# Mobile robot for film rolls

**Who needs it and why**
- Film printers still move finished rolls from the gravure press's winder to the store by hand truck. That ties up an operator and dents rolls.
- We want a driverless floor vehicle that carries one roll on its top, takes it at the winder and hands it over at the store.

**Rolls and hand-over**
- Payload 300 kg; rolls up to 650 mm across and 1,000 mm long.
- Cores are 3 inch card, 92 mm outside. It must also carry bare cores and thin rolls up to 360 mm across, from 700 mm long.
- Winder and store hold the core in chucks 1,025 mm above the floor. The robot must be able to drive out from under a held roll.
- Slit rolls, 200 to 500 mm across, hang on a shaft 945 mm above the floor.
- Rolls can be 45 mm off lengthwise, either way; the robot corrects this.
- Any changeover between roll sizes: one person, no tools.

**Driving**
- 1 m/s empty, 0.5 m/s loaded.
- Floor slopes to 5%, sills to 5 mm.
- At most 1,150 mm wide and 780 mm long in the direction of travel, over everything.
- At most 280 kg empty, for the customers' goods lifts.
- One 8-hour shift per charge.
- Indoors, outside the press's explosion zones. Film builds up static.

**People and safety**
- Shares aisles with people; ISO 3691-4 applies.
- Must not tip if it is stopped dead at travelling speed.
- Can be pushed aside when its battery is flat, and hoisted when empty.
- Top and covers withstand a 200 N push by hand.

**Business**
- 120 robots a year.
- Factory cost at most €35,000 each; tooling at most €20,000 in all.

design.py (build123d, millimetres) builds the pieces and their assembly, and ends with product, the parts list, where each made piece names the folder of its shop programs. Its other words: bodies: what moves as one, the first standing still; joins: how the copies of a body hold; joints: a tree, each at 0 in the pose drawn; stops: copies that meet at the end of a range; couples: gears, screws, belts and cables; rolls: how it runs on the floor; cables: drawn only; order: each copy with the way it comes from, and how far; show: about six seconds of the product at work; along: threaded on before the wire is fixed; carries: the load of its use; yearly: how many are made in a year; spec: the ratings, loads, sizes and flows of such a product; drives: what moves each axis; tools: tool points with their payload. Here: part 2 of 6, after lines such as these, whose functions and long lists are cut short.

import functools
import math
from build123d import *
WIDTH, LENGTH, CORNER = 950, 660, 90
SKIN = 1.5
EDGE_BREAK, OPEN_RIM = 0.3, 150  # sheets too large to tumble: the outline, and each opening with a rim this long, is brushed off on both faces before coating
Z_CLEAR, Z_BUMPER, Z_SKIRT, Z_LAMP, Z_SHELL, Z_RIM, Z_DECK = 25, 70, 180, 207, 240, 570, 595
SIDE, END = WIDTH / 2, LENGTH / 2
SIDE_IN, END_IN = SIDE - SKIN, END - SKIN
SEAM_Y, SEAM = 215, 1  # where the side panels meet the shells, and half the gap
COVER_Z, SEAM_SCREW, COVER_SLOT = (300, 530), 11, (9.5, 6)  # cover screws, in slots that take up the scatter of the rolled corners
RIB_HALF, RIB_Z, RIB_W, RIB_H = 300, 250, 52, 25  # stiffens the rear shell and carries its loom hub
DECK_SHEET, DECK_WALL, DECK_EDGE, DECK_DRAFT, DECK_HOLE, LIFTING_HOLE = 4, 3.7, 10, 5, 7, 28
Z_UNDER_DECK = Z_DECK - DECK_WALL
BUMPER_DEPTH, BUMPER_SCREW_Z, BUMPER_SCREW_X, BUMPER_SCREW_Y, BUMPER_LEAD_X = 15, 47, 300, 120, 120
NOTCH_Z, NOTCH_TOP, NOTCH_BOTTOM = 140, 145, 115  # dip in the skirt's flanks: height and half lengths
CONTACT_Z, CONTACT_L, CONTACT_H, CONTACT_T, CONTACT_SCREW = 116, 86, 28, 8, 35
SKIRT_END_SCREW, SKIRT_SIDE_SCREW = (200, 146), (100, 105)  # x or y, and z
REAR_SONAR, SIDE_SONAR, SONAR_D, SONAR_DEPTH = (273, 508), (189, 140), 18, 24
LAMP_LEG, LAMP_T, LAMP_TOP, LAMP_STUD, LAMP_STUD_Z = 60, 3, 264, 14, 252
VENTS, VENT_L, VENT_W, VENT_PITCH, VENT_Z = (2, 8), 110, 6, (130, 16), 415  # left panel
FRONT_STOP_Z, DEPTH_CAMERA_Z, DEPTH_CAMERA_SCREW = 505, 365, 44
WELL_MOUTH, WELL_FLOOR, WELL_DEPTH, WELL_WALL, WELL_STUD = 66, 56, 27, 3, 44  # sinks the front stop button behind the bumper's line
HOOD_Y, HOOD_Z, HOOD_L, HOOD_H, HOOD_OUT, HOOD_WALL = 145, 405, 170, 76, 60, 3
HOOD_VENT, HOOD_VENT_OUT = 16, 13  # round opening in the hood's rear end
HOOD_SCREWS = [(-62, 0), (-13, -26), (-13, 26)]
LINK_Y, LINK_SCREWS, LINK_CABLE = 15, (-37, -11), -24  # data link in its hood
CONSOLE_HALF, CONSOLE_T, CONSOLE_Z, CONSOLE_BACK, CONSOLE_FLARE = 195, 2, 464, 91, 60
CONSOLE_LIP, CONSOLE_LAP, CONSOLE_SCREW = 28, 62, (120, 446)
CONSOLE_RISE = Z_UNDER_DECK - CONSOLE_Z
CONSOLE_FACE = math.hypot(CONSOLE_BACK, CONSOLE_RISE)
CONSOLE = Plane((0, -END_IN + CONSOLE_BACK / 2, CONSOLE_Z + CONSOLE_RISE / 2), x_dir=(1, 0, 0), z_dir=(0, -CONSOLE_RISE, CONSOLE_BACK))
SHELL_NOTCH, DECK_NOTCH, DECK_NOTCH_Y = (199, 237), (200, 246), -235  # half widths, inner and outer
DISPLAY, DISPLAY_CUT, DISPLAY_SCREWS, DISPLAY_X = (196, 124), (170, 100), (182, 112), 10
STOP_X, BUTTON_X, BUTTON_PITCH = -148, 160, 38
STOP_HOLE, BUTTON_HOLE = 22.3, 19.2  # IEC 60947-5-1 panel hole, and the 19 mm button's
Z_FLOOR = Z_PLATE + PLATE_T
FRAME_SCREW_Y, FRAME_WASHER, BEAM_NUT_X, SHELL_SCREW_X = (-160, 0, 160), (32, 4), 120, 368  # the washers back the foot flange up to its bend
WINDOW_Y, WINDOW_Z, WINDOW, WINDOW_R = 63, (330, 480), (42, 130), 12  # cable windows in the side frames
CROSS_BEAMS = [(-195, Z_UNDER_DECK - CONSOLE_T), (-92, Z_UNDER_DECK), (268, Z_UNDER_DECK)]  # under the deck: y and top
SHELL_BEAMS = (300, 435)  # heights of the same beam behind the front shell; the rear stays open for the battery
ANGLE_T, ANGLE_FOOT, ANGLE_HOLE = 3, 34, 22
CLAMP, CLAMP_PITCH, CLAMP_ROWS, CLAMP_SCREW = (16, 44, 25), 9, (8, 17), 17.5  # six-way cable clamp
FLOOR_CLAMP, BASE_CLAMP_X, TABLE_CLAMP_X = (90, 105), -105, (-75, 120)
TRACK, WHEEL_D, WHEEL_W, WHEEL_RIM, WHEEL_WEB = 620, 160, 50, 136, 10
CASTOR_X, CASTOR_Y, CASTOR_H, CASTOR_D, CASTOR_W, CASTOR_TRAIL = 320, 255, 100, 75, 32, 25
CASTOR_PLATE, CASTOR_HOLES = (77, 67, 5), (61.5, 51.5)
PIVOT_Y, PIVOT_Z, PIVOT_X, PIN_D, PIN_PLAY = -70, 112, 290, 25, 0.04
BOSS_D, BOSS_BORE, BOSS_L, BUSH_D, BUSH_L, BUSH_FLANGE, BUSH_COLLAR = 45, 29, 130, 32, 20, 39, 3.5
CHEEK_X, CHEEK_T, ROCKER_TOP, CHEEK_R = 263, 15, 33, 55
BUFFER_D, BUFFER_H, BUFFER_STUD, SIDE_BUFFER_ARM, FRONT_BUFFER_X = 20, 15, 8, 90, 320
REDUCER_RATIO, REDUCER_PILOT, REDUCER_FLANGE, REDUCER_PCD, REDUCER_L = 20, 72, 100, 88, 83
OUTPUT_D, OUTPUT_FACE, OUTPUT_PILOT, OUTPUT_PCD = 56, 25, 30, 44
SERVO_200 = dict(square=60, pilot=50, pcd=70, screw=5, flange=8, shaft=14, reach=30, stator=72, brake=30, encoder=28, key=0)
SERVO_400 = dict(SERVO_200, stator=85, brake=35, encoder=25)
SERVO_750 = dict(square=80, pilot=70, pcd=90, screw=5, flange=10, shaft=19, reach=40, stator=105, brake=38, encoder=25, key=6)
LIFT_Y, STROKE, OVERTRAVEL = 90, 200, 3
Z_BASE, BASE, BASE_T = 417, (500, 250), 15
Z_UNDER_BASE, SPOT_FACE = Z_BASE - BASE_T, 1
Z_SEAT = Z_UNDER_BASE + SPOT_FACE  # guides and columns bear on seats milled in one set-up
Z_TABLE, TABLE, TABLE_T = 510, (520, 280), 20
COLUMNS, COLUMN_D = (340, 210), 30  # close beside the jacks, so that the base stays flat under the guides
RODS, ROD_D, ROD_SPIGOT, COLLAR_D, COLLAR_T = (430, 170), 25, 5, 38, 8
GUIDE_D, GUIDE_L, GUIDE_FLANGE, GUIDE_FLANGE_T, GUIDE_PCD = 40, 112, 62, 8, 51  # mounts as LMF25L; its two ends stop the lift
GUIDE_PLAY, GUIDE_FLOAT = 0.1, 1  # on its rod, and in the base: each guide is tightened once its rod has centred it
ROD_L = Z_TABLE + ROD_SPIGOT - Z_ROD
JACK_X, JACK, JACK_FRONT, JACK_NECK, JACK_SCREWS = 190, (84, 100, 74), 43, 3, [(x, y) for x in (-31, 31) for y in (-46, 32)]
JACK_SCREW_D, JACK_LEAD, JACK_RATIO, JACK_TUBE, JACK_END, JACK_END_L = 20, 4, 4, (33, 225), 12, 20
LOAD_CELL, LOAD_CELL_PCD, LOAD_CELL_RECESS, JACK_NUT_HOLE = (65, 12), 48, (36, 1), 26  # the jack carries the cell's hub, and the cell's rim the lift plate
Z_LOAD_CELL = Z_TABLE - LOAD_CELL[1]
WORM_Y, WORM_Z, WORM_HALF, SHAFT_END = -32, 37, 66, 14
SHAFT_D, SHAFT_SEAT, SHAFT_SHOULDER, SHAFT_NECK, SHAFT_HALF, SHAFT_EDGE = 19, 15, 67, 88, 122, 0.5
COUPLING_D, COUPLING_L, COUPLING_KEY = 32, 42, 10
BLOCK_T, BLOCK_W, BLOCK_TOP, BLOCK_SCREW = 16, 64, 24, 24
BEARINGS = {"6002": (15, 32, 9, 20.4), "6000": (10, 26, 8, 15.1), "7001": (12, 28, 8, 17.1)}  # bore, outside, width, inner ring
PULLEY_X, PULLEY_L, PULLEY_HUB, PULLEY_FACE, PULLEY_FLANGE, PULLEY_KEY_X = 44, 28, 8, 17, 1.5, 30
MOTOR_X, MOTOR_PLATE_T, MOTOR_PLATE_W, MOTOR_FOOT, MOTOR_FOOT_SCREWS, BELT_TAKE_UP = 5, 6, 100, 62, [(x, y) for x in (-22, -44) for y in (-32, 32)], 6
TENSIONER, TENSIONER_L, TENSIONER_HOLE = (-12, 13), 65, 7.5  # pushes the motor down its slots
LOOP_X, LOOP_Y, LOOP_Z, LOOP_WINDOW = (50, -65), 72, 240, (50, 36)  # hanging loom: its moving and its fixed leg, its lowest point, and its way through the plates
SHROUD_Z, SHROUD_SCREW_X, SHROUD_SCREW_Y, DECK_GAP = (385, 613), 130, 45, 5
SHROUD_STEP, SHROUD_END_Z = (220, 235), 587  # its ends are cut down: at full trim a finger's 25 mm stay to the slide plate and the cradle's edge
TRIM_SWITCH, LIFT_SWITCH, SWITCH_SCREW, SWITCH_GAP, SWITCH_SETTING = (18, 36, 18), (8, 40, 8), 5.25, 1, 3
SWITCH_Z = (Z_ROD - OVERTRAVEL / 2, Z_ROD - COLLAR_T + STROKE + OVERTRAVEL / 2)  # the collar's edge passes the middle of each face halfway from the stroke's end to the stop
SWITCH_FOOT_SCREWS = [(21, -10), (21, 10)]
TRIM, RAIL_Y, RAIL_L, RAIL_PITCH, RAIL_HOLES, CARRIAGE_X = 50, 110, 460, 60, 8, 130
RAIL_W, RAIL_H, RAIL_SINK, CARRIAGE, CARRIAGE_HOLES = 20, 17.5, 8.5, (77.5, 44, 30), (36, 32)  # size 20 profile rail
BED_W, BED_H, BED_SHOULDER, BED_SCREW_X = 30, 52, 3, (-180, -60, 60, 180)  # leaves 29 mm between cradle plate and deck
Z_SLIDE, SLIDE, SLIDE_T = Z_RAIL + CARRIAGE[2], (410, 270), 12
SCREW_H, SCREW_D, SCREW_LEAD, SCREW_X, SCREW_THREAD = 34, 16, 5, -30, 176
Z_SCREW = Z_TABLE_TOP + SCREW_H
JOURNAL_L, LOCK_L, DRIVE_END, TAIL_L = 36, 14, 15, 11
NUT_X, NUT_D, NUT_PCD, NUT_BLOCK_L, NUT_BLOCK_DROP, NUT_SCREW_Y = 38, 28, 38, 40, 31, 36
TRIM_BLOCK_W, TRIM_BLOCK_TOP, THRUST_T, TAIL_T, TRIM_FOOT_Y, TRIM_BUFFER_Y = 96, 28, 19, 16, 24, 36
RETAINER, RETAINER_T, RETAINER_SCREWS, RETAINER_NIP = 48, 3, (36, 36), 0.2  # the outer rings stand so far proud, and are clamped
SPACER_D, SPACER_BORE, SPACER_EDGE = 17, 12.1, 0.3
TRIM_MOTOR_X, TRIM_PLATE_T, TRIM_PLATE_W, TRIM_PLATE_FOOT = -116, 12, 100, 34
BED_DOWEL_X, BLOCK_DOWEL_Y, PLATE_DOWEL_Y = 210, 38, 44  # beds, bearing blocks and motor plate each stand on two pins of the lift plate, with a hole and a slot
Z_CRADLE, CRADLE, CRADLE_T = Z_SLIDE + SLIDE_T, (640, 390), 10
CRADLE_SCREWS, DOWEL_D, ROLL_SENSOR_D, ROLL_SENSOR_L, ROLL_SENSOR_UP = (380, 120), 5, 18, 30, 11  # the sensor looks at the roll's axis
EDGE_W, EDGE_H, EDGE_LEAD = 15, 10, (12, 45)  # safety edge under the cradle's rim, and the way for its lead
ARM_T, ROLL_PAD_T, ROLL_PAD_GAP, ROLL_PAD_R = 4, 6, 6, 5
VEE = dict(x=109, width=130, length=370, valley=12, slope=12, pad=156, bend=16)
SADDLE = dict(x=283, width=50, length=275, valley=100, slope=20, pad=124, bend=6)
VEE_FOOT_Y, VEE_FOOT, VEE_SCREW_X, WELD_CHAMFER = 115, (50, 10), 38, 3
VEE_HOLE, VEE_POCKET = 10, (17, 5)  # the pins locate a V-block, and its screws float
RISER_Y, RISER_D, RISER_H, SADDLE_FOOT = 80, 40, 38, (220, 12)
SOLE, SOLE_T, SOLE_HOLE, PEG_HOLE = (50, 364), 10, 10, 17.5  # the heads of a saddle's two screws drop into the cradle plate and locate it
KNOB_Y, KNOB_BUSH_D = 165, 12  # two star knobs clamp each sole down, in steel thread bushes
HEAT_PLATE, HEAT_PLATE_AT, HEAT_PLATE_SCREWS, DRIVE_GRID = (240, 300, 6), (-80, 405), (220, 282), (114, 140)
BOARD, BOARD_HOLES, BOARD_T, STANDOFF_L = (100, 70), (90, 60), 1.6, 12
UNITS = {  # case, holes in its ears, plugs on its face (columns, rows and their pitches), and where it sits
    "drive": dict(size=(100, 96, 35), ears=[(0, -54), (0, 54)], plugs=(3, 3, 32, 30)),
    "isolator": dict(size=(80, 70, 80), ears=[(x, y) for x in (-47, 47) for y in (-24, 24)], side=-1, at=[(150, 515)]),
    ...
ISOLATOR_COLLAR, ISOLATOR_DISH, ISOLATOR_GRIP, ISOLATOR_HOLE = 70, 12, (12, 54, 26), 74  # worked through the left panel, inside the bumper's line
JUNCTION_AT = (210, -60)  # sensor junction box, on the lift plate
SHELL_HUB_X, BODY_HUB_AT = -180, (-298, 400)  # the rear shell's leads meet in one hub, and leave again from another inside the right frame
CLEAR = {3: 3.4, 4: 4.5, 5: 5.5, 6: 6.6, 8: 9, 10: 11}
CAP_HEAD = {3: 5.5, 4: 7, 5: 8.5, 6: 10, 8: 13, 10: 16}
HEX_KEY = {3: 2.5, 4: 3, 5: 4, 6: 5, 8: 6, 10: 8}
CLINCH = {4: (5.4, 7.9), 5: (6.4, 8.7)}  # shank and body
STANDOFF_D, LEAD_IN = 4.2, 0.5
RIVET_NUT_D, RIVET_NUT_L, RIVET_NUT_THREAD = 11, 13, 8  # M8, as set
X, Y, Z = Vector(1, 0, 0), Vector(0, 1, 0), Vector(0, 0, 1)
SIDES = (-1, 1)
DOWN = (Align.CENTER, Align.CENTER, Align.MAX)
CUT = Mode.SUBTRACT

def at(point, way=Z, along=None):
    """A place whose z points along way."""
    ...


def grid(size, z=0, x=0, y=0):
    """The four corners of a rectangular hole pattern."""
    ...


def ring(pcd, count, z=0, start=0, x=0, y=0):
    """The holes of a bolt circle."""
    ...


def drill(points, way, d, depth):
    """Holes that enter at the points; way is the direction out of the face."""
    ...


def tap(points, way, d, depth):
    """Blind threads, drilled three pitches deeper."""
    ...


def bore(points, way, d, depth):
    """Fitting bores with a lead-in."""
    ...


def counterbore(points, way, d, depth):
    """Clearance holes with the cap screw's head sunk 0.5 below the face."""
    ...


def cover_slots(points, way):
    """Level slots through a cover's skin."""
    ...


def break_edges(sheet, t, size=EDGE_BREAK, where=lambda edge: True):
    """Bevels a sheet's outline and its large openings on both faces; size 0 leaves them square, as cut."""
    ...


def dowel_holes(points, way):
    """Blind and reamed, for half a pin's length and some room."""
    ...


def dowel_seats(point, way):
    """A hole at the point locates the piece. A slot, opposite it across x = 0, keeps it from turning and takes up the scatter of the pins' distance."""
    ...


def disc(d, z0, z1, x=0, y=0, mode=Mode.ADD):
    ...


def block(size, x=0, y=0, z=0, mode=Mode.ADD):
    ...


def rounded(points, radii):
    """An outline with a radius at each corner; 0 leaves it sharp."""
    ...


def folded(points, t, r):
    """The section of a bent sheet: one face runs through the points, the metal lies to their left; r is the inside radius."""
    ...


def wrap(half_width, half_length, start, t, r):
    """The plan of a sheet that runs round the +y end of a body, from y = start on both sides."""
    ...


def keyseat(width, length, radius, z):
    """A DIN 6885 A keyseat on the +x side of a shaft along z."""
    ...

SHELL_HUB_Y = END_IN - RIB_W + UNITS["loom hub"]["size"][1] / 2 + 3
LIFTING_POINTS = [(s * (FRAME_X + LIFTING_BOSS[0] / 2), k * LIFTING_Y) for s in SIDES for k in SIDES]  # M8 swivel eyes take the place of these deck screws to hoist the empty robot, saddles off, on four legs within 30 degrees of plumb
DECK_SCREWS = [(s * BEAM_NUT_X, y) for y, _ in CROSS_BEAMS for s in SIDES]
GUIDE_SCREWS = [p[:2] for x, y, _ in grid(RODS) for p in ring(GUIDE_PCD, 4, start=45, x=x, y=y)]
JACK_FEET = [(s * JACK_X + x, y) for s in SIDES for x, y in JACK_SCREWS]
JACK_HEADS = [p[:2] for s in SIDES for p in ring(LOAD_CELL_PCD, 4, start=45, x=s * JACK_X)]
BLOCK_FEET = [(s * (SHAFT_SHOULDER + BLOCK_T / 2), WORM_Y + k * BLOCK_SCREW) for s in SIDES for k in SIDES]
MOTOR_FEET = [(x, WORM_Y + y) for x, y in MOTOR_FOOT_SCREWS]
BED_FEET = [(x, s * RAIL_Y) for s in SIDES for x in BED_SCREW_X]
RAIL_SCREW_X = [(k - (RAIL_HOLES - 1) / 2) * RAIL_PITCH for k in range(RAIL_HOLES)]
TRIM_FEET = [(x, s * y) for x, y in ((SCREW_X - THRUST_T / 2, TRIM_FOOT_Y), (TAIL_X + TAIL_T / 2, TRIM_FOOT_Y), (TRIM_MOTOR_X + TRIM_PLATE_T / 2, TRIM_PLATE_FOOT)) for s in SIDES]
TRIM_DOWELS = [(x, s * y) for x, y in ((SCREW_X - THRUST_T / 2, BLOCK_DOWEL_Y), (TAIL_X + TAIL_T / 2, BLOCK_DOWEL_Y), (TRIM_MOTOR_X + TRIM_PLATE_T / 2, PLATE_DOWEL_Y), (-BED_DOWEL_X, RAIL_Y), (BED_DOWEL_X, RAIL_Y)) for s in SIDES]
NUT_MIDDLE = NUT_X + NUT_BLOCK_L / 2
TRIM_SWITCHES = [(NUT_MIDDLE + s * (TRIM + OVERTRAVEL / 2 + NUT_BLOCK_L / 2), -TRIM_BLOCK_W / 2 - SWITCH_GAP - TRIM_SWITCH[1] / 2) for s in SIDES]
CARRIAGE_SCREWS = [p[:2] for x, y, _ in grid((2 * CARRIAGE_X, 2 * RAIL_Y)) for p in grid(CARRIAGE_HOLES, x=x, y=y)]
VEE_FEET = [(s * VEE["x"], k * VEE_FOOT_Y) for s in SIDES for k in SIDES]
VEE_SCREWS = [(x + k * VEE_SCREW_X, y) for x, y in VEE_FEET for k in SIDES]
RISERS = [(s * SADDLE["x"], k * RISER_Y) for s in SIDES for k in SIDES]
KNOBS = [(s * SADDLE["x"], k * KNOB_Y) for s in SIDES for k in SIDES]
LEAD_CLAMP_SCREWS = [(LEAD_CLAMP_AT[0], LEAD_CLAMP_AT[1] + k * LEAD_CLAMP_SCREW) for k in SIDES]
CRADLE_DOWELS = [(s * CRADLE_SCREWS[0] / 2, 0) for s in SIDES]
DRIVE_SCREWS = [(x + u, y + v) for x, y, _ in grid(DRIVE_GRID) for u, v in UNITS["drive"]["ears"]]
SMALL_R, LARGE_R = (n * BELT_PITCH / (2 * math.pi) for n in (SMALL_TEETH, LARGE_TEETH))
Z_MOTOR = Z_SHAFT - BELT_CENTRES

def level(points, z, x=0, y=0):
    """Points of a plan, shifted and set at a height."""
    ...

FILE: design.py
# ================================================================ lift
def make_column():
    with BuildPart() as column:
        disc(COLUMN_D, 0, Z_SEAT - Z_FLOOR)
        chamfer(column.edges().filter_by(GeomType.CIRCLE), 1)
        tap([(0, 0, 0)], -Z, 10, 22)
        tap([(0, 0, Z_SEAT - Z_FLOOR)], Z, 10, 22)
    return column.part


def make_guide_rod():
    with BuildPart() as rod:
        disc(ROD_D, 0, ROD_L)
        chamfer(rod.edges().filter_by(GeomType.CIRCLE), 1)
        tap([(0, 0, 0)], -Z, 10, 22)
        tap([(0, 0, ROD_L)], Z, 10, 22)
    return rod.part


def spacer(d, hole, length, edge=LEAD_IN):
    with BuildPart() as sleeve:
        disc(d, 0, length)
        chamfer(sleeve.edges().filter_by(GeomType.CIRCLE), edge)
        disc(hole, 0, length, mode=CUT)
    return sleeve.part


def make_rod_collar():
    return spacer(COLLAR_D, CLEAR[10], COLLAR_T)


def make_lift_base():
    with BuildPart() as base:
        with BuildSketch():
            RectangleRounded(*BASE, 15)
            with GridLocations(2 * JACK_X, 0, 2, 1):
                Circle(JACK_TUBE[0] / 2 + 1, mode=CUT)
            with Locations((PULLEY_X - PULLEY_L / 2, WORM_Y)):  # the belt passes here
                RectangleRounded(PULLEY_L + 6, 2 * LARGE_R + 16, 6, mode=CUT)
            with Locations((LOOP_X[0], LOOP_Y)):
                RectangleRounded(*LOOP_WINDOW, WINDOW_R, mode=CUT)
        extrude(amount=BASE_T)
        drill(grid(RODS), -Z, GUIDE_D + GUIDE_FLOAT, BASE_T)
        drill(grid(RODS), -Z, GUIDE_FLANGE + 2, SPOT_FACE)
        drill(grid(COLUMNS), -Z, COLUMN_D + 2, SPOT_FACE)
        drill([(TENSIONER[0], WORM_Y + TENSIONER[1], 0)], -Z, 6, BASE_T)
        drill(level(GUIDE_SCREWS, 0), -Z, 5, BASE_T)
        drill([(BASE_CLAMP_X, LOOP_Y + k * CLAMP_SCREW, 0) for k in SIDES], -Z, 4, BASE_T)
        drill(level(JACK_FEET, 0), -Z, CLEAR[8], BASE_T)
        drill(level(BLOCK_FEET + MOTOR_FEET, 0), -Z, CLEAR[6], BASE_T)
        drill(grid(COLUMNS), -Z, CLEAR[10], BASE_T)
    return base.part


def make_cross_shaft():
    with BuildPart() as shaft:
        for d, half in ((SHAFT_END, SHAFT_HALF), (SHAFT_SEAT, SHAFT_NECK), (SHAFT_D, SHAFT_SHOULDER)):
            add(spacer_blank(d, half))
        keyseat(6, 20, SHAFT_D / 2, PULLEY_KEY_X)
        for end in SIDES:
            keyseat(5, 16, SHAFT_END / 2, end * (SHAFT_HALF - COUPLING_KEY))
    return shaft.part


def spacer_blank(d, half):
    """One chamfered step of a symmetric shaft."""
    with BuildPart() as step:
        Cylinder(d / 2, 2 * half)
        chamfer(step.edges().filter_by(GeomType.CIRCLE), SHAFT_EDGE)
    return step.part


def upright(width, below, above, t):
    """A block that stands on y = -below, with its axis along z."""
    with BuildPart() as body:
        with BuildSketch():
            add(rounded([(-width / 2, -below), (width / 2, -below), (width / 2, above), (-width / 2, above)], [0, 0, 6, 6]))
        extrude(amount=-t)
    return body.part


def make_bearing_block():
    _, outside, width, _ = BEARINGS["6002"]
    with BuildPart() as housing:
        add(upright(BLOCK_W, WORM_Z, BLOCK_TOP, BLOCK_T))
        bore([(0, 0, 0)], Z, outside, width + 0.1)
        drill([(0, 0, 0)], Z, outside - 6, BLOCK_T)
        tap([(k * BLOCK_SCREW, -WORM_Z, -BLOCK_T / 2) for k in SIDES], -Y, 6, 13)
    return housing.part


def make_motor_bracket():
    """The motor's face lies on x = 0 and its axis on z = 0; the slots take up the belt."""
    top, t = Z_UNDER_BASE - Z_MOTOR, MOTOR_PLATE_T
    with BuildPart() as bracket:
        with BuildSketch(Plane.XZ):
            add(folded([(t, -MOTOR_PLATE_W / 2 - BELT_TAKE_UP), (t, top), (-MOTOR_FOOT, top)], t, 1.5 * t))
        extrude(amount=MOTOR_PLATE_W / 2, both=True)
        with BuildSketch(Plane.YZ):
            SlotCenterToCenter(BELT_TAKE_UP, SERVO_750["pilot"] + 0.4, rotation=90)
            with Locations(*ring(SERVO_750["pcd"], 4, start=45)):
                SlotCenterToCenter(BELT_TAKE_UP, CLEAR[5], rotation=90)
        extrude(amount=t, mode=CUT)
        drill(level(MOTOR_FOOT_SCREWS, top, x=-MOTOR_X), Z, 6, t)
        drill(level([TENSIONER], top, x=-MOTOR_X), Z, TENSIONER_HOLE, t)
    return bracket.part


def make_switch_post():
    with BuildPart() as post:
        with BuildSketch(Plane.XZ):
            add(folded([(0, SWITCH_Z[1] + LIFT_SWITCH[0] / 2 + 0.5 - Z_FLOOR), (0, 0), (ANGLE_FOOT, 0)], ANGLE_T, ANGLE_T))
        extrude(amount=LIFT_SWITCH[1] / 2 - 1, both=True)
        with BuildSketch():  # slots to set the switches' gap
            with Locations(*SWITCH_FOOT_SCREWS):
                SlotCenterToCenter(SWITCH_SETTING, CLEAR[6], rotation=90)
        extrude(amount=ANGLE_T, mode=CUT)
        drill([(0, k * SWITCH_SCREW, z - Z_FLOOR) for k in SIDES for z in SWITCH_Z], -X, 3, ANGLE_T)
    return post.part


def make_lift_plate():
    with BuildPart() as plate:
        with BuildSketch():
            RectangleRounded(*TABLE, 10)
            with Locations((LOOP_X[0], LOOP_Y)):
                RectangleRounded(*LOOP_WINDOW, WINDOW_R, mode=CUT)
            with GridLocations(2 * JACK_X, 0, 2, 1):
                Circle(JACK_NUT_HOLE / 2, mode=CUT)
        extrude(amount=TABLE_T)
        bore(grid(RODS), -Z, ROD_D, ROD_SPIGOT)
        drill(grid(RODS), -Z, CLEAR[10], TABLE_T)
        counterbore(level(JACK_HEADS, TABLE_T), Z, 8, TABLE_T)
        drill(level(BED_FEET, 0), -Z, CLEAR[8], TABLE_T)
        drill(level(TRIM_FEET, 0), -Z, CLEAR[6], TABLE_T)
        dowel_holes(level(TRIM_DOWELS, TABLE_T), Z)
        tap([(x, y + k * SWITCH_SCREW, TABLE_T) for x, y in TRIM_SWITCHES for k in SIDES], Z, 3, 9)
        tap(level(UNITS["junction"]["ears"], TABLE_T, *JUNCTION_AT) + [(x, LOOP_Y + k * CLAMP_SCREW, TABLE_T) for x in TABLE_CLAMP_X for k in SIDES], Z, 4, 12)
        tap(level(LEAD_CLAMP_SCREWS, TABLE_T), Z, 4, 12)
        for s in SIDES:
            tap([(k * SHROUD_SCREW_X, s * TABLE[1] / 2, TABLE_T / 2) for k in SIDES], Y * s, 5, 12)
            tap([(s * TABLE[0] / 2, k * SHROUD_SCREW_Y, TABLE_T / 2) for k in SIDES], X * s, 5, 12)
    return plate.part


def make_shroud():
    x, y, z = TABLE[0] / 2 + SKIN, TABLE[1] / 2 + SKIN, Z_TABLE + TABLE_T / 2
    with BuildPart() as shroud:
        with BuildSketch(Plane.XY.offset(SHROUD_Z[0])):
            add(wrap(x, y, SEAM, SKIN, 2))
        extrude(amount=SHROUD_Z[1] - SHROUD_Z[0])
        with BuildSketch(Plane.XZ):
            add(rounded([(SHROUD_STEP[0], SHROUD_Z[1]), (SHROUD_STEP[1], SHROUD_END_Z), (x, SHROUD_END_Z), (x, SHROUD_Z[1])], [0, 6, 0, 0]))
            mirror(about=Plane.YZ)
        extrude(amount=-y, mode=CUT)
        drill([(k * SHROUD_SCREW_X, y, z) for k in SIDES], Y, CLEAR[5], SKIN)
        for s in SIDES:
            drill([(s * x, SHROUD_SCREW_Y, z)], X * s, CLEAR[5], SKIN)
    return shroud.part


# ================================================================ trim slide
def make_rail_bed():
    with BuildPart() as bed:
        block((RAIL_L, BED_W, BED_H + BED_SHOULDER))
        block((RAIL_L, BED_W, BED_SHOULDER), y=(RAIL_W - BED_W) / 2, z=BED_H, mode=CUT)  # the rail lies against the shoulder
        tap([(x, 0, BED_H) for x in RAIL_SCREW_X], Z, 5, 14)
        tap([(x, 0, 0) for x in BED_SCREW_X], -Z, 8, 18)
        dowel_seats((BED_DOWEL_X, 0, 0), -Z)
    return bed.part


def make_thrust_block():
    """Its inner face lies on z = 0; the bearing pair goes in from the motor's side."""
    _, outside, width, _ = BEARINGS["7001"]
    with BuildPart() as housing:
        add(upright(TRIM_BLOCK_W, SCREW_H, TRIM_BLOCK_TOP, THRUST_T))
        bore([(0, 0, -THRUST_T)], -Z, outside, 2 * width - RETAINER_NIP)
        drill([(0, 0, 0)], Z, outside - 5, THRUST_T)
        drill(grid(RETAINER_SCREWS), Z, 4, THRUST_T)
        drill([(TRIM_BUFFER_Y, 0, 0)], Z, 6, THRUST_T)
        tap([(k * TRIM_FOOT_Y, -SCREW_H, -THRUST_T / 2) for k in SIDES], -Y, 6, 12)
        dowel_seats((-BLOCK_DOWEL_Y, -SCREW_H, -THRUST_T / 2), -Y)
    return housing.part


def make_tail_block():
    with BuildPart() as housing:
        add(upright(TRIM_BLOCK_W, SCREW_H, TRIM_BLOCK_TOP, TAIL_T))
        bore([(0, 0, 0)], Z, BEARINGS["6000"][1], TAIL_T)
        drill([(TRIM_BUFFER_Y, 0, 0)], Z, 6, TAIL_T)
        tap([(k * TRIM_FOOT_Y, -SCREW_H, -TAIL_T / 2) for k in SIDES], -Y, 6, 12)
        dowel_seats((BLOCK_DOWEL_Y, -SCREW_H, -TAIL_T / 2), -Y)
    return housing.part


def make_trim_motor_plate():
    with BuildPart() as plate:
        add(upright(TRIM_PLATE_W, SCREW_H, SERVO_200["square"] / 2 + 1, TRIM_PLATE_T))
        bore([(0, 0, 0)], Z, SERVO_200["pilot"], TRIM_PLATE_T)
        drill(ring(SERVO_200["pcd"], 4, start=45), Z, 5, TRIM_PLATE_T)
        tap([(k * TRIM_PLATE_FOOT, -SCREW_H, -TRIM_PLATE_T / 2) for k in SIDES], -Y, 6, 12)
        dowel_seats((PLATE_DOWEL_Y, -SCREW_H, -TRIM_PLATE_T / 2), -Y)
    return plate.part


def make_nut_block():
    """Hangs from the slide plate, so it is drawn upside down."""
    top = Z_SLIDE - Z_SCREW
    with BuildPart() as housing:
        add(upright(TRIM_BLOCK_W, top, NUT_BLOCK_DROP, NUT_BLOCK_L))
        bore([(0, 0, 0)], Z, NUT_D, NUT_BLOCK_L)
        tap(ring(NUT_PCD, 4, start=45), Z, 5, 12)
        tap([(k * NUT_SCREW_Y, -top, -NUT_BLOCK_L / 2) for k in SIDES], -Y, 6, 14)
    return housing.part


def make_bearing_retainer():
    with BuildPart() as plate:
        with BuildSketch():
            RectangleRounded(RETAINER, RETAINER, 5)
            Circle((BEARINGS["7001"][1] - 5) / 2, mode=CUT)
        extrude(amount=RETAINER_T)
        drill(grid(RETAINER_SCREWS), -Z, CLEAR[4], RETAINER_T)
    return plate.part


def make_bearing_spacer():
    return spacer(SPACER_D, SPACER_BORE, JOURNAL_L - LOCK_L - 2 * BEARINGS["7001"][2] + 1, SPACER_EDGE)


def make_slide_plate():
    with BuildPart() as plate:
        with BuildSketch():
            RectangleRounded(*SLIDE, 10)
            Circle(ROLL_SENSOR_D / 2 + 7, mode=CUT)
            with Locations((0, -SLIDE[1] / 2)):
                SlotOverall(2 * EDGE_LEAD[1], EDGE_LEAD[0], rotation=90, mode=CUT)
        extrude(amount=SLIDE_T)
        counterbore(level(CARRIAGE_SCREWS, SLIDE_T), Z, 5, SLIDE_T)
        counterbore([(NUT_MIDDLE, k * NUT_SCREW_Y, SLIDE_T) for k in SIDES], Z, 6, SLIDE_T)
        drill(grid(CRADLE_SCREWS, SLIDE_T), Z, 8, SLIDE_T)
        drill(level(LEAD_CLAMP_SCREWS, SLIDE_T), Z, 4, SLIDE_T)
        bore(level(CRADLE_DOWELS, SLIDE_T), Z, DOWEL_D, SLIDE_T)
    return plate.part


# ================================================================ cradle
def make_cradle_plate():
    with BuildPart() as plate:
        with BuildSketch():
            RectangleRounded(*CRADLE, 25)
        extrude(amount=CRADLE_T)
        drill(grid(CRADLE_SCREWS), -Z, CLEAR[8], CRADLE_T)
        drill(level(VEE_SCREWS, 0), -Z, VEE_HOLE, CRADLE_T)
        drill(level(VEE_SCREWS, 0), -Z, *VEE_POCKET)
        bore(level(RISERS, CRADLE_T), Z, PEG_HOLE, CRADLE_T)
        drill(level(KNOBS, 0), -Z, KNOB_BUSH_D, CRADLE_T)
        bore(level(CRADLE_DOWELS + VEE_FEET, 0), -Z, DOWEL_D, CRADLE_T)
        drill([(0, 0, 0)], -Z, ROLL_SENSOR_D + 0.5, CRADLE_T)
    return plate.part


def arm_line(arm, inset=0):
    """The outline of an arm's top, or of its inside."""
    slope = math.radians(arm["slope"])
    half, valley = arm["length"] / 2 - inset, arm["valley"] - inset / math.cos(slope)
    tip = valley + half * math.tan(slope)
    return [(half, 0), (half, tip), (0, valley), (-half, tip), (-half, 0)]


def arm_top(arm):
    with BuildPart() as top:
        with BuildSketch(Plane.YZ):
            add(folded(arm_line(arm), ARM_T, arm["bend"]))
        extrude(amount=arm["width"] / 2, both=True)
    return top.part


def arm_cheek(arm):
    with BuildPart() as cheek:
        with BuildSketch():
            add(rounded(arm_line(arm, ARM_T), [0, arm["bend"], arm["bend"] + ARM_T, arm["bend"], 0]))
        extrude(amount=ARM_T)
    return cheek.part


def roll_pad(arm):
    with BuildPart() as pad:
        with BuildSketch():
            RectangleRounded(arm["width"] - 2, arm["pad"], ROLL_PAD_R)
        extrude(amount=ROLL_PAD_T)
    return pad.part


def make_vee_top(edge=EDGE_BREAK):
    with BuildPart() as top:
        add(arm_top(VEE))
        break_edges(top.part, ARM_T, edge)
    return top.part


def make_vee_cheek():
    return arm_cheek(VEE)


def make_vee_pad():
    return roll_pad(VEE)


def make_vee_foot():
    with BuildPart() as foot:
        block((VEE["width"] - 2 * ARM_T, *VEE_FOOT))
        chamfer(foot.edges().filter_by(Axis.Y).group_by(Axis.Z)[0], WELD_CHAMFER)  # takes the seam, which is dressed flush
        drill([(k * VEE_SCREW_X, 0, 0) for k in SIDES], -Z, 8, VEE_FOOT[1])
        bore([(0, 0, 0)], -Z, DOWEL_D, VEE_FOOT[1])
    return foot.part


def make_saddle_top():
    return arm_top(SADDLE)


def make_saddle_cheek():
    return arm_cheek(SADDLE)


def make_saddle_pad():
    return roll_pad(SADDLE)


def make_saddle_foot():
    with BuildPart() as foot:
        block((SADDLE["width"] - 2 * ARM_T, *SADDLE_FOOT))
        drill([(0, k * RISER_Y, 0) for k in SIDES], -Z, 10, SADDLE_FOOT[1])
    return foot.part


def make_riser():
    return spacer(RISER_D, CLEAR[10], RISER_H, 1)


def make_saddle_sole():
    with BuildPart() as sole:
        with BuildSketch():
            RectangleRounded(*SOLE, 10)
        extrude(amount=SOLE_T)
        drill([(0, k * RISER_Y, 0) for k in SIDES], -Z, CLEAR[10], SOLE_T)
        drill([(0, k * KNOB_Y, 0) for k in SIDES], -Z, SOLE_HOLE, SOLE_T)
    return sole.part


# ================================================================ covers
def end_shell(end):
    """A shell drawn round the +y end, with its screw and stud holes."""
    with BuildPart() as shell:
        with BuildSketch(Plane.XY.offset(Z_SHELL)):
            add(wrap(SIDE, END, SEAM_Y + SEAM, SKIN, CORNER - SKIN))
        extrude(amount=Z_RIM - SEAM - Z_SHELL)
        for s in SIDES:
            cover_slots([(s * SHELL_SCREW_X, END, z) for z in COVER_Z] + [(s * BEAM_NUT_X, END, z) for z in SHELL_BEAMS if end > 0], Y)
            cover_slots([(s * SIDE, SEAM_Y + SEAM_SCREW, z) for z in COVER_Z], X * s)
            drill([(s * (SIDE - CORNER - LAMP_STUD), END, LAMP_STUD_Z)], Y, 4, SKIN)
            drill([(s * SIDE, END - CORNER - LAMP_STUD, LAMP_STUD_Z)], X * s, 4, SKIN)
    return shell.part


def make_rear_shell(edge=EDGE_BREAK):
    with BuildPart() as shell:
        add(end_shell(-1))
        low, high = SHELL_NOTCH
        with BuildSketch(Plane.XZ.offset(-END)):
            add(rounded([(-high, Z_RIM), (-low, CONSOLE_Z - 2), (low, CONSOLE_Z - 2), (high, Z_RIM)], [0, 4, 4, 0]))
        extrude(amount=SKIN, mode=CUT)
        drill([(s * REAR_SONAR[0], END, REAR_SONAR[1]) for s in SIDES], Y, SONAR_D + 0.4, SKIN)
        drill([(s * CONSOLE_SCREW[0], END, CONSOLE_SCREW[1]) for s in SIDES], Y, CLEAR[4], SKIN)
        break_edges(shell.part, SKIN, edge)
    return shell.part


def make_shell_rib():
    """An angle behind the shell at the +y end, with its shelf on z = 0."""
    with BuildPart() as rib:
        with BuildSketch(Plane.YZ):
            add(folded([(END_IN - RIB_W, 0), (END_IN, 0), (END_IN, RIB_H)], SKIN, SKIN))
        extrude(amount=RIB_HALF, both=True)
        drill(level(UNITS["loom hub"]["ears"], 0, -SHELL_HUB_X, SHELL_HUB_Y), -Z, 4, SKIN)
    return rib.part


def make_front_shell(edge=EDGE_BREAK):
    with BuildPart() as shell:
        add(end_shell(1))
        with BuildSketch(Plane.XZ.offset(-END)):
            with Locations((0, DEPTH_CAMERA_Z)):
                SlotOverall(72, 18)
        extrude(amount=SKIN, mode=CUT)
        drill([(s * DEPTH_CAMERA_SCREW, END, DEPTH_CAMERA_Z) for s in SIDES], Y, CLEAR[4], SKIN)
        drill([(0, END, FRONT_STOP_Z)], Y, WELL_MOUTH, SKIN)
        drill([(s * WELL_STUD, END, FRONT_STOP_Z) for s in SIDES], Y, 4, SKIN)
        break_edges(shell.part, SKIN, edge)
    return shell.part


def make_stop_well():
    """Its flange lies behind the front shell on z = 0."""
    w, floor = WELL_WALL, SKIN - WELL_DEPTH
    with BuildPart() as well:
        with BuildSketch():
            Circle(WELL_MOUTH / 2 + 2 * w)
            SlotCenterToCenter(2 * WELL_STUD, 20)
        extrude(amount=-w)
        Cone(WELL_FLOOR / 2 + w, WELL_MOUTH / 2 + w, w - floor, align=DOWN)
        Cone(WELL_FLOOR / 2, WELL_MOUTH / 2, -floor, align=DOWN, mode=CUT)
        drill([(0, 0, floor)], Z, STOP_HOLE + 0.2, w)
        drill([(s * WELL_STUD, 0, 0) for s in SIDES], Z, CLEAR[4], w)
    return well.part


def side_panel():
    """Lies flat, outer face up, with y as the height above the floor."""
    with BuildPart() as panel:
        with BuildSketch():
            with Locations((0, Z_SHELL)):
                Rectangle(2 * (SEAM_Y - SEAM), Z_RIM - SEAM - Z_SHELL, align=(Align.CENTER, Align.MIN))
        extrude(amount=SKIN)
        cover_slots([(k * (SEAM_Y - SEAM_SCREW), z, SKIN) for k in SIDES for z in COVER_Z], Z)
    return panel.part


def make_left_panel():
    with BuildPart() as panel:
        add(side_panel())
        with BuildSketch():
            with Locations((0, VENT_Z)), GridLocations(*VENT_PITCH, *VENTS):
                SlotOverall(VENT_L, VENT_W)
            with Locations(*[(-y, z) for y, z in UNITS["isolator"]["at"]]):
                Circle(ISOLATOR_HOLE / 2)
        extrude(amount=SKIN, mode=CUT)
        break_edges(panel.part, SKIN)
    return panel.part

def make_right_panel():
    with BuildPart() as panel:
        add(side_panel())
        drill(level(HOOD_SCREWS + [(y, 0) for y in LINK_SCREWS], SKIN, HOOD_Y, HOOD_Z), Z, CLEAR[4], SKIN)
        drill([(HOOD_Y + LINK_CABLE, HOOD_Z, SKIN)], Z, 13, SKIN)
        break_edges(panel.part, SKIN)
    return panel.part


def make_skirt(edge=EDGE_BREAK):
    with BuildPart() as skirt:
        with BuildSketch(Plane.XY.offset(Z_CLEAR + 3)):
            add(wrap(SIDE, END, SEAM, SKIN, CORNER - SKIN))
        extrude(amount=Z_SKIRT - Z_CLEAR - 3)
        with BuildSketch(Plane.YZ):
            add(rounded([(-NOTCH_TOP, Z_SKIRT), (-NOTCH_BOTTOM, NOTCH_Z), (NOTCH_BOTTOM, NOTCH_Z), (NOTCH_TOP, Z_SKIRT)], [0, 10, 10, 0]))
            with Locations((0, CONTACT_Z)):
                RectangleRounded(CONTACT_L + 3, CONTACT_H + 3, 4)
        extrude(amount=SIDE, both=True, mode=CUT)
        drill([(SIDE, *SIDE_SONAR)], X, SONAR_D + 0.4, SKIN)
        drill([(BUMPER_LEAD_X, END, BUMPER_SCREW_Z)], Y, 12, SKIN)
        cover_slots([(s * SKIRT_END_SCREW[0], END, SKIRT_END_SCREW[1]) for s in SIDES] + [(k * BUMPER_SCREW_X, END, BUMPER_SCREW_Z) for k in (-1, 0, 1)], Y)
        for s in SIDES:
            cover_slots([(s * SIDE, *SKIRT_SIDE_SCREW), (s * SIDE, BUMPER_SCREW_Y, BUMPER_SCREW_Z)], X * s)
        break_edges(skirt.part, SKIN, edge)
    return skirt.part


def deck_form(inset, below=0):
    """The deck's outside, or the tool that it is formed over; below runs its drafted rim on downward."""
    lean = math.tan(math.radians(DECK_DRAFT))
    grow = below * lean - inset / math.cos(math.radians(DECK_DRAFT))
    with BuildPart() as form:
        with BuildSketch(Plane.XY.offset(-below)):
            RectangleRounded(WIDTH + 2 * grow, LENGTH + 2 * grow, CORNER + grow)
        extrude(amount=Z_DECK - Z_RIM - inset + below, taper=DECK_DRAFT)
        fillet(form.faces().sort_by(Axis.Z)[-1].edges(), DECK_EDGE - inset)
    return form.part


DECK_OPENING = (TABLE[0] + 2 * (SKIN + DECK_GAP), TABLE[1] + 2 * (SKIN + DECK_GAP), 6)
DECK_NOTCH_LINE = [(-DECK_NOTCH[1], -END), (-DECK_NOTCH[0], DECK_NOTCH_Y), (DECK_NOTCH[0], DECK_NOTCH_Y), (DECK_NOTCH[1], -END)]


def make_deck():
    with BuildPart() as deck:
        add(deck_form(0))
        add(deck_form(DECK_WALL, 2), mode=CUT)
        with BuildSketch():
            with Locations((0, LIFT_Y)):
                RectangleRounded(*DECK_OPENING)
            add(rounded(DECK_NOTCH_LINE + [(0, -END - 20)], [0, 6, 6, 0, 0]))
        extrude(amount=Z_DECK - Z_RIM, mode=CUT)
        drill(level(DECK_SCREWS, Z_DECK - Z_RIM), Z, DECK_HOLE, 2 * DECK_WALL)
        drill(level(LIFTING_POINTS, Z_DECK - Z_RIM), Z, LIFTING_HOLE, 2 * DECK_WALL)
    return deck.part


def make_console(edge=EDGE_BREAK):
    t, flare, half = CONSOLE_T, math.radians(CONSOLE_FLARE), CONSOLE_FACE / 2
    top_y = -END_IN + CONSOLE_BACK
    foot, head = 10 - half, half - 6  # the cheeks' bends run between these
    rise = t * (1 - math.cos(flare))  # a bend's end, above the face

    def reach(height):
        """Along a cheek, to where it stands so high above the face."""
        return (height - rise) / math.sin(flare)

    front, top = CONSOLE_BACK / CONSOLE_RISE, CONSOLE_RISE / CONSOLE_BACK
    apex = (top * (half + 3) - front * half) / (top + front)
    with BuildPart() as console:
        with BuildSketch(Plane.YZ):
            add(folded([(top_y + CONSOLE_LAP, Z_UNDER_DECK), (top_y, Z_UNDER_DECK), (-END_IN, CONSOLE_Z), (-END_IN, CONSOLE_Z - CONSOLE_LIP)], t, t))
        extrude(amount=CONSOLE_HALF, both=True)
        with BuildPart(mode=Mode.PRIVATE) as cheek:
            with BuildSketch(CONSOLE.offset(0) * Plane((CONSOLE_HALF, foot, 0), x_dir=(0, 1, 0), z_dir=(1, 0, 0)).location):
                Rectangle(head - foot, t, align=(Align.MIN, Align.MAX))
            hinge = Axis(CONSOLE.from_local_coords((CONSOLE_HALF, 0, t)), -CONSOLE.y_dir)
            revolve(axis=hinge, revolution_arc=CONSOLE_FLARE)
            start = CONSOLE.from_local_coords((CONSOLE_HALF + t * math.sin(flare), 0, rise))
            out = CONSOLE.x_dir * math.cos(flare) + CONSOLE.z_dir * math.sin(flare)
            with BuildSketch(Plane(start, x_dir=CONSOLE.y_dir, z_dir=CONSOLE.y_dir.cross(out))):
                rim = [(foot, reach(front * (foot + half))), (apex, reach(front * (apex + half))), (head, reach(top * (half + 3 - head)))]
                add(rounded([(foot, 0), *rim, (head, 0)], [0, 0, DECK_EDGE, 0, 0]))
            extrude(amount=t)
        add(cheek.part)
        add(cheek.part.mirror(Plane.YZ))
        with BuildSketch(CONSOLE):
            with Locations((DISPLAY_X, 0)):
                RectangleRounded(*DISPLAY_CUT, 2)
                with GridLocations(*DISPLAY_SCREWS, 2, 2):
                    Circle(CLEAR[3] / 2)
            with Locations((STOP_X, 0)):
                Circle(STOP_HOLE / 2)
            with Locations((BUTTON_X, 0)), GridLocations(0, BUTTON_PITCH, 1, 3):
                Circle(BUTTON_HOLE / 2)
        extrude(amount=-t, mode=CUT)
        drill([(s * CONSOLE_SCREW[0], -END_IN, CONSOLE_SCREW[1]) for s in SIDES], -Y, CLINCH[4][0], t)
        drill([(s * BEAM_NUT_X, CROSS_BEAMS[0][0], Z_UNDER_DECK) for s in SIDES], Z, DECK_HOLE, t)
        break_edges(console.part, t, edge, where=lambda rim: abs((rim @ 0.5).X) > CONSOLE_HALF + 0.01)  # the cheeks; shell and deck cover the other edges
    return console.part


def corner_strip(radius, t, leg):
    """The plan of a strip round the corner in the first quadrant, about the corner's centre."""
    return folded([(radius, -leg), (radius, radius), (-leg, radius)], t, radius - t)


def make_lamp_lens():
    r = CORNER - SKIN
    with BuildPart() as lens:
        with BuildSketch(Plane.XY.offset(Z_LAMP)):
            add(corner_strip(r, LAMP_T, LAMP_LEG))
        extrude(amount=LAMP_TOP - Z_LAMP)
        for plane, way in ((Plane.YZ.offset(r), -1), (Plane.XZ.offset(-r), 1)):  # it slides up over the shell's studs
            with BuildSketch(plane):
                with Locations((-LAMP_STUD, LAMP_TOP)):
                    SlotCenterToCenter(2 * (LAMP_TOP - LAMP_STUD_Z), CLEAR[4], rotation=90)
            extrude(amount=way * LAMP_T, mode=CUT)
    return lens.part


def make_link_hood():
    """Stands on the right panel at z = 0, with y up and x toward the front."""
    half, w = HOOD_L / 2, HOOD_WALL
    with BuildPart() as hood:
        for inset, mode in ((0, Mode.ADD), (w, CUT)):
            with BuildSketch(Plane.XZ):
                add(rounded([(inset - half, 0), (half - inset, 0), (half - inset, HOOD_OUT - inset), (35 - half + inset, HOOD_OUT - inset), (inset - half, 25 - inset)], [0, 0, 8 - inset, 12 - inset, 12 - inset]))
            extrude(amount=HOOD_H / 2 - inset, both=True, mode=mode)
        for x, y in HOOD_SCREWS:
            disc(13, 0, 40 if x < 35 - half else HOOD_OUT - w, x, y)
        drill(level(HOOD_SCREWS, 0), -Z, 5, 9)  # heat-set inserts
        with BuildSketch(Plane.XZ.offset(-HOOD_H / 2)):  # the link looks up through this
            with Locations((LINK_Y + 20, HOOD_OUT * 0.62)):
                SlotOverall(76, 14)
        extrude(amount=w, mode=CUT)
        drill([(-half, 0, HOOD_VENT_OUT)], -X, HOOD_VENT, 2 * w)  # clear through the wall and its inner round
    return hood.part


# ================================================================ electrics
def make_heat_plate():
    with BuildPart() as plate:
        with BuildSketch():
            RectangleRounded(*HEAT_PLATE[:2], 6)
        extrude(amount=HEAT_PLATE[2])
        drill(grid(HEAT_PLATE_SCREWS), -Z, CLEAR[5], HEAT_PLATE[2])
        drill(level(DRIVE_SCREWS, 0), -Z, 4, HEAT_PLATE[2])
    return plate.part


def bare_board():
    with BuildPart() as board:
        block((*BOARD, BOARD_T))
        drill(grid(BOARD_HOLES), -Z, 3.2, BOARD_T)
    return board.part


def make_brake_board():
    return bare_board()


def make_signal_board():
    return bare_board()


# ================================================================ standard parts
def screw(standard, d, length):
    """ISO 4762 cap, ISO 7380 button, ISO 7045 pan head or ISO 4026 set screw."""
    tip = [(d / 2, 0.12 * d - length), (0.38 * d, -length), (0, -length)]
    with BuildPart() as part:
        with BuildSketch(Plane.XZ):
            with BuildLine():
                if standard == "ISO4762":
                    r, top, key = CAP_HEAD[d] / 2, d, HEX_KEY[d]
                    Polyline((0, top), (r - d / 10, top), (r, 0.9 * top), (r, 0), (d / 2, 0), *tip, close=True)
                elif standard == "ISO4026":
                    top, key = 0, d / 2
                    Polyline((0, 0), (d / 2, 0), *tip, close=True)
                else:
                    r, top, key = (2.8, 2.4, 2) if standard == "ISO7045" else (0.95 * d, 0.55 * d, 0.6 * d)
                    Polyline((r, 0.15 * top), (r, 0), (d / 2, 0), *tip, (0, top), (0.45 * r, top))
                    RadiusArc((0.45 * r, top), (r, 0.15 * top), 1.3 * r)
            make_face()
        revolve(axis=Axis.Z)
        with BuildSketch(Plane.XY.offset(top)):
            RegularPolygon(key / 2, 6, major_radius=False)
        extrude(amount=-0.4 * d, mode=CUT)
    return part.part


def hex_nut(d, flats, height):
    with BuildPart() as nut:
        with BuildSketch():
            RegularPolygon(flats / 2, 6, major_radius=False)
            Circle(d / 2, mode=CUT)
        extrude(amount=height)
    return nut.part


def hex_bolt(d, flats, head, length):
    """ISO 4017."""
    with BuildPart() as bolt:
        disc(d, -length, 0)
        chamfer(bolt.edges().sort_by(Axis.Z)[0], d / 10)
        with BuildSketch():
            RegularPolygon(flats / 2, 6, major_radius=False)
        extrude(amount=head)
    return bolt.part


def lock_nut(d, flats, steel, height):
    """ISO 10511, with its nylon collar."""
    with BuildPart() as nut:
        add(hex_nut(d, flats, steel))
        add(sleeve(flats - 0.5, d, steel, height))
    return nut.part


def make_rivet_nut():
    """Set flush with z = 0."""
    with BuildPart() as nut:
        disc(RIVET_NUT_D, -RIVET_NUT_L, 0)
        Cone(RIVET_NUT_D / 2, RIVET_NUT_D / 2 + LEAD_IN, LEAD_IN, align=DOWN)
        drill([(0, 0, 0)], Z, 8, RIVET_NUT_L)
        drill([(0, 0, 0)], Z, 9, RIVET_NUT_L - RIVET_NUT_THREAD)
    return nut.part


def clinch_nut(d):
    with BuildPart() as nut:
        disc(CLINCH[d][1], 0, 2)
        disc(CLINCH[d][0], -0.9, 0)
        disc(d, -1, 2, mode=CUT)
    return nut.part


def sleeve(d, hole, z0, z1):
    with BuildPart() as part:
        disc(d, z0, z1)
        disc(hole, z0, z1, mode=CUT)
    return part.part


def pin(d, length):
    with BuildPart() as part:
        disc(d, 0, length)
        chamfer(part.edges().filter_by(GeomType.CIRCLE), d / 10)
    return part.part


def parallel_key(width, length, radius):
    """In its seat on the +x side of a shaft along z."""
    with BuildPart() as key:
        with BuildSketch(Plane.YZ.offset(radius - width * 0.6)):
            SlotOverall(length, width, rotation=90)
        extrude(amount=width)
    return key.part


def inner_ring(size):
    hole, _, width, rim = BEARINGS[size]
    return sleeve(rim, hole, 0, width)


def outer_ring(size):
    _, outside, width, rim = BEARINGS[size]
    with BuildPart() as part:
        disc(outside, 0, width)
        disc(rim + 0.1, 0, width, mode=CUT)
        for z in (0, width - 0.3):  # the seals lie below the faces
            disc(outside - 5, z, z + 0.3, mode=CUT)
    return part.part


def make_pivot_bush():
    with BuildPart() as bush:
        disc(BUSH_D, BUSH_COLLAR - BUSH_L, 0)
        disc(BUSH_FLANGE, 0, BUSH_COLLAR)
        disc(PIN_D, -BUSH_L, BUSH_L, mode=CUT)
    return bush.part


def make_buffer():
    with BuildPart() as buffer:
        disc(BUFFER_D, 0, BUFFER_H)
        fillet(buffer.edges().sort_by(Axis.Z)[-1], 1)
        disc(6, -BUFFER_STUD, 0)
    return buffer.part


def make_guide_bush():
    with BuildPart() as bush:
        disc(GUIDE_D, 0, GUIDE_L - GUIDE_FLANGE_T)
        chamfer(bush.edges().sort_by(Axis.Z)[-1], 0.8)
        disc(GUIDE_FLANGE, -GUIDE_FLANGE_T, 0)
        disc(ROD_D + GUIDE_PLAY, -GUIDE_L, GUIDE_L, mode=CUT)
        drill(ring(GUIDE_PCD, 4, -GUIDE_FLANGE_T, 45), -Z, CLEAR[5], GUIDE_FLANGE_T)
        drill(ring(GUIDE_PCD, 4, -GUIDE_FLANGE_T, 45), -Z, 9, 5)
    return bush.part


# ================================================================ bought drive units
def servo_frame(m):
    """Flange, stator and end shields; the flange's face lies on z = 0."""
    with BuildPart() as frame:
        with BuildSketch():
            RectangleRounded(m["square"], m["square"], 4)
        extrude(amount=-m["flange"])
        with BuildSketch():
            RegularPolygon(m["square"] / 2, 8, major_radius=False, rotation=22.5)
        extrude(amount=-m["stator"])
        disc(m["pilot"], 0, 3)
        block((16, 12, 20), y=m["square"] / 2 + 6, z=5 - m["stator"])  # power plug
        disc(m["shaft"] + 0.06, -m["stator"], 3, mode=CUT)
        disc(m["square"] / 2 + 1, 12 - m["stator"], -14, mode=CUT)  # air gap
        drill(ring(m["pcd"], 4, start=45), Z, CLEAR[m["screw"]], m["flange"])
    return frame.part


def servo_rotor(m):
    with BuildPart() as rotor:
        disc(m["shaft"], -m["stator"] - m["brake"] - 10, m["reach"])
        chamfer(rotor.edges().sort_by(Axis.Z)[-1], 0.5)
        disc(m["square"] / 2, 13 - m["stator"], -15)  # magnets
        disc(m["square"] - 16, -m["stator"] - 9, -m["stator"] - 4)  # brake disc
        if m["key"]:
            keyseat(m["key"], 20, m["shaft"] / 2, PULLEY_KEY_X - MOTOR_X - 2)
    return rotor.part


def servo_brake(m):
    top = -m["stator"]
    with BuildPart() as brake:
        with BuildSketch(Plane.XY.offset(top)):
            RegularPolygon(m["square"] / 2, 8, major_radius=False, rotation=22.5)
            Circle(m["shaft"] / 2 + 1, mode=CUT)
        extrude(amount=-m["brake"])
        disc(m["square"] - 14, top - 9.3, top, mode=CUT)
        block((12, 12, 12), y=m["square"] / 2 + 6, z=top - m["brake"] / 2 - 6)
    return brake.part


def servo_encoder(m):
    top = -m["stator"] - m["brake"]
    with BuildPart() as cap:
        disc(56, top - m["encoder"], top)
        fillet(cap.edges().sort_by(Axis.Z)[0], 4)
        block((12, m["square"] / 2 - 12, 12), y=m["square"] / 4 + 18, z=top - m["encoder"] / 2 - 6)
        disc(m["shaft"] + 2, top - 11, top, mode=CUT)
    return cap.part


def make_reducer_housing():
    m = SERVO_400
    with BuildPart() as housing:
        disc(REDUCER_PILOT, 0, CHEEK_T + 2)
        chamfer(housing.edges().sort_by(Axis.Z)[-1], 0.5)
        disc(REDUCER_FLANGE, -8, 0)
        disc(76, 12 - REDUCER_L, 0)
        block((m["square"], m["square"], 12), z=-REDUCER_L)
        disc(OUTPUT_D + 0.1, -30, OUTPUT_FACE, mode=CUT)
        disc(30.1, -REDUCER_L, 0, mode=CUT)
        disc(m["pilot"] + 0.04, -REDUCER_L, 3.5 - REDUCER_L, mode=CUT)
        drill(ring(REDUCER_PCD, 6), Z, CLEAR[5], 8)
        drill(ring(m["pcd"], 4, -REDUCER_L, 45), -Z, 5, 11)
    return housing.part


def make_reducer_output():
    with BuildPart() as carrier:
        disc(OUTPUT_D, -29.8, OUTPUT_FACE)
        disc(OUTPUT_PILOT, OUTPUT_FACE, OUTPUT_FACE + 4)
        chamfer(carrier.edges().sort_by(Axis.Z)[-1], 0.5)
        drill(ring(OUTPUT_PCD, 6, OUTPUT_FACE), Z, 6, 13)
    return carrier.part


def make_reducer_input():
    with BuildPart() as sun:
        disc(30, 4 - REDUCER_L, -30.3)
        disc(SERVO_400["shaft"], -REDUCER_L, SERVO_400["reach"] + 1 - REDUCER_L, mode=CUT)
    return sun.part


def make_wheel_hub():
    with BuildPart() as hub:
        near = TRACK / 2 - CHEEK_X - WHEEL_W / 2
        disc(WHEEL_RIM, near, near + WHEEL_W)
        disc(WHEEL_RIM - 14, near, OUTPUT_FACE, mode=CUT)
        disc(WHEEL_RIM - 14, OUTPUT_FACE + WHEEL_WEB, near + WHEEL_W, mode=CUT)
        disc(OUTPUT_PILOT + 0.04, 0, near + WHEEL_W, mode=CUT)
        drill(ring(OUTPUT_PCD, 6, OUTPUT_FACE), -Z, CLEAR[6], WHEEL_WEB)
    return hub.part


def make_wheel_tyre():
    with BuildPart() as tyre:
        near = TRACK / 2 - CHEEK_X - WHEEL_W / 2
        disc(WHEEL_D, near, near + WHEEL_W)
        fillet(tyre.edges().filter_by(GeomType.CIRCLE), 4)
        disc(WHEEL_RIM, near, near + WHEEL_W, mode=CUT)
    return tyre.part


CASTOR_AXLE = (0, CASTOR_TRAIL, CASTOR_D / 2 - CASTOR_H)


def make_castor_plate():
    with BuildPart() as plate:
        with BuildSketch():
            RectangleRounded(*CASTOR_PLATE[:2], 6)
        extrude(amount=-CASTOR_PLATE[2])
        disc(56, -9, 0)
        disc(20, -20, 0)  # king pin
        disc(30, -22.5, -20)
        drill(grid(CASTOR_HOLES), Z, CLEAR[8], CASTOR_PLATE[2])
    return plate.part


def make_castor_fork():
    with BuildPart() as fork:
        disc(60, -19.9, -9.1)
        with BuildSketch(Plane.YZ):
            add(rounded([(-22, -15), (-2, -50), (CASTOR_TRAIL - 6, CASTOR_AXLE[2] - 13), (CASTOR_TRAIL + 17, CASTOR_AXLE[2] - 8), (22, -15)], [0, 20, 10, 10, 0]))
        extrude(amount=CASTOR_W / 2 + 4.5, both=True)
        block((CASTOR_W + 1, 120, 80), z=-99.9, mode=CUT)
        disc(20.1, -20, 0, mode=CUT)
        with Locations(at(CASTOR_AXLE, X)):
            Cylinder(6, CASTOR_W + 14)
    return fork.part


def make_castor_wheel():
    with BuildPart() as wheel:
        with Locations(at(CASTOR_AXLE, X)):
            Cylinder(CASTOR_D / 2, CASTOR_W)
        fillet(wheel.edges().filter_by(GeomType.CIRCLE), 4)
        with Locations(at(CASTOR_AXLE, X)):
            Cylinder(6.04, CASTOR_W, mode=CUT)
    return wheel.part


def make_jack_housing():
    with BuildPart() as housing:
        with BuildSketch():
            with Locations((0, JACK_FRONT - JACK[1] / 2)):
                RectangleRounded(*JACK[:2], 5)
        extrude(amount=JACK[2])
        disc(50, JACK[2], JACK[2] + JACK_NECK)
        disc(JACK_TUBE[0], -JACK_TUBE[1], 0)  # covers the screw when it is down
        disc(JACK_TUBE[0] - 4, 3 - JACK_TUBE[1], 0, mode=CUT)
        disc(JACK_SCREW_D + 0.1, 0, JACK[2] + JACK_NECK, mode=CUT)
        disc(46.1, WORM_Z - 20.1, WORM_Z + 20.1, mode=CUT)
        with Locations(at((0, WORM_Y, WORM_Z), X)):
            Cylinder(SHAFT_END / 2 + 0.03, JACK[0], mode=CUT)
            Cylinder(9.2, 40.2, mode=CUT)
        drill(level(JACK_SCREWS, 0), -Z, 8, 18)
    return housing.part


def make_jack_wheel():
    return sleeve(46, JACK_SCREW_D + 0.1, WORM_Z - 20, WORM_Z + 20)


def make_jack_worm():
    with BuildPart() as worm:
        add(spacer_blank(SHAFT_END, WORM_HALF))
        Cylinder(8.5, 40)
    return worm.part


def make_jack_screw():
    shoulder = Z_LOAD_CELL - Z_BASE
    with BuildPart() as spindle:
        disc(JACK_SCREW_D, -STROKE - 10, shoulder)
        disc(JACK_END, shoulder, shoulder + JACK_END_L)
        chamfer(spindle.edges().sort_by(Axis.Z)[-1], 0.8)
    return spindle.part
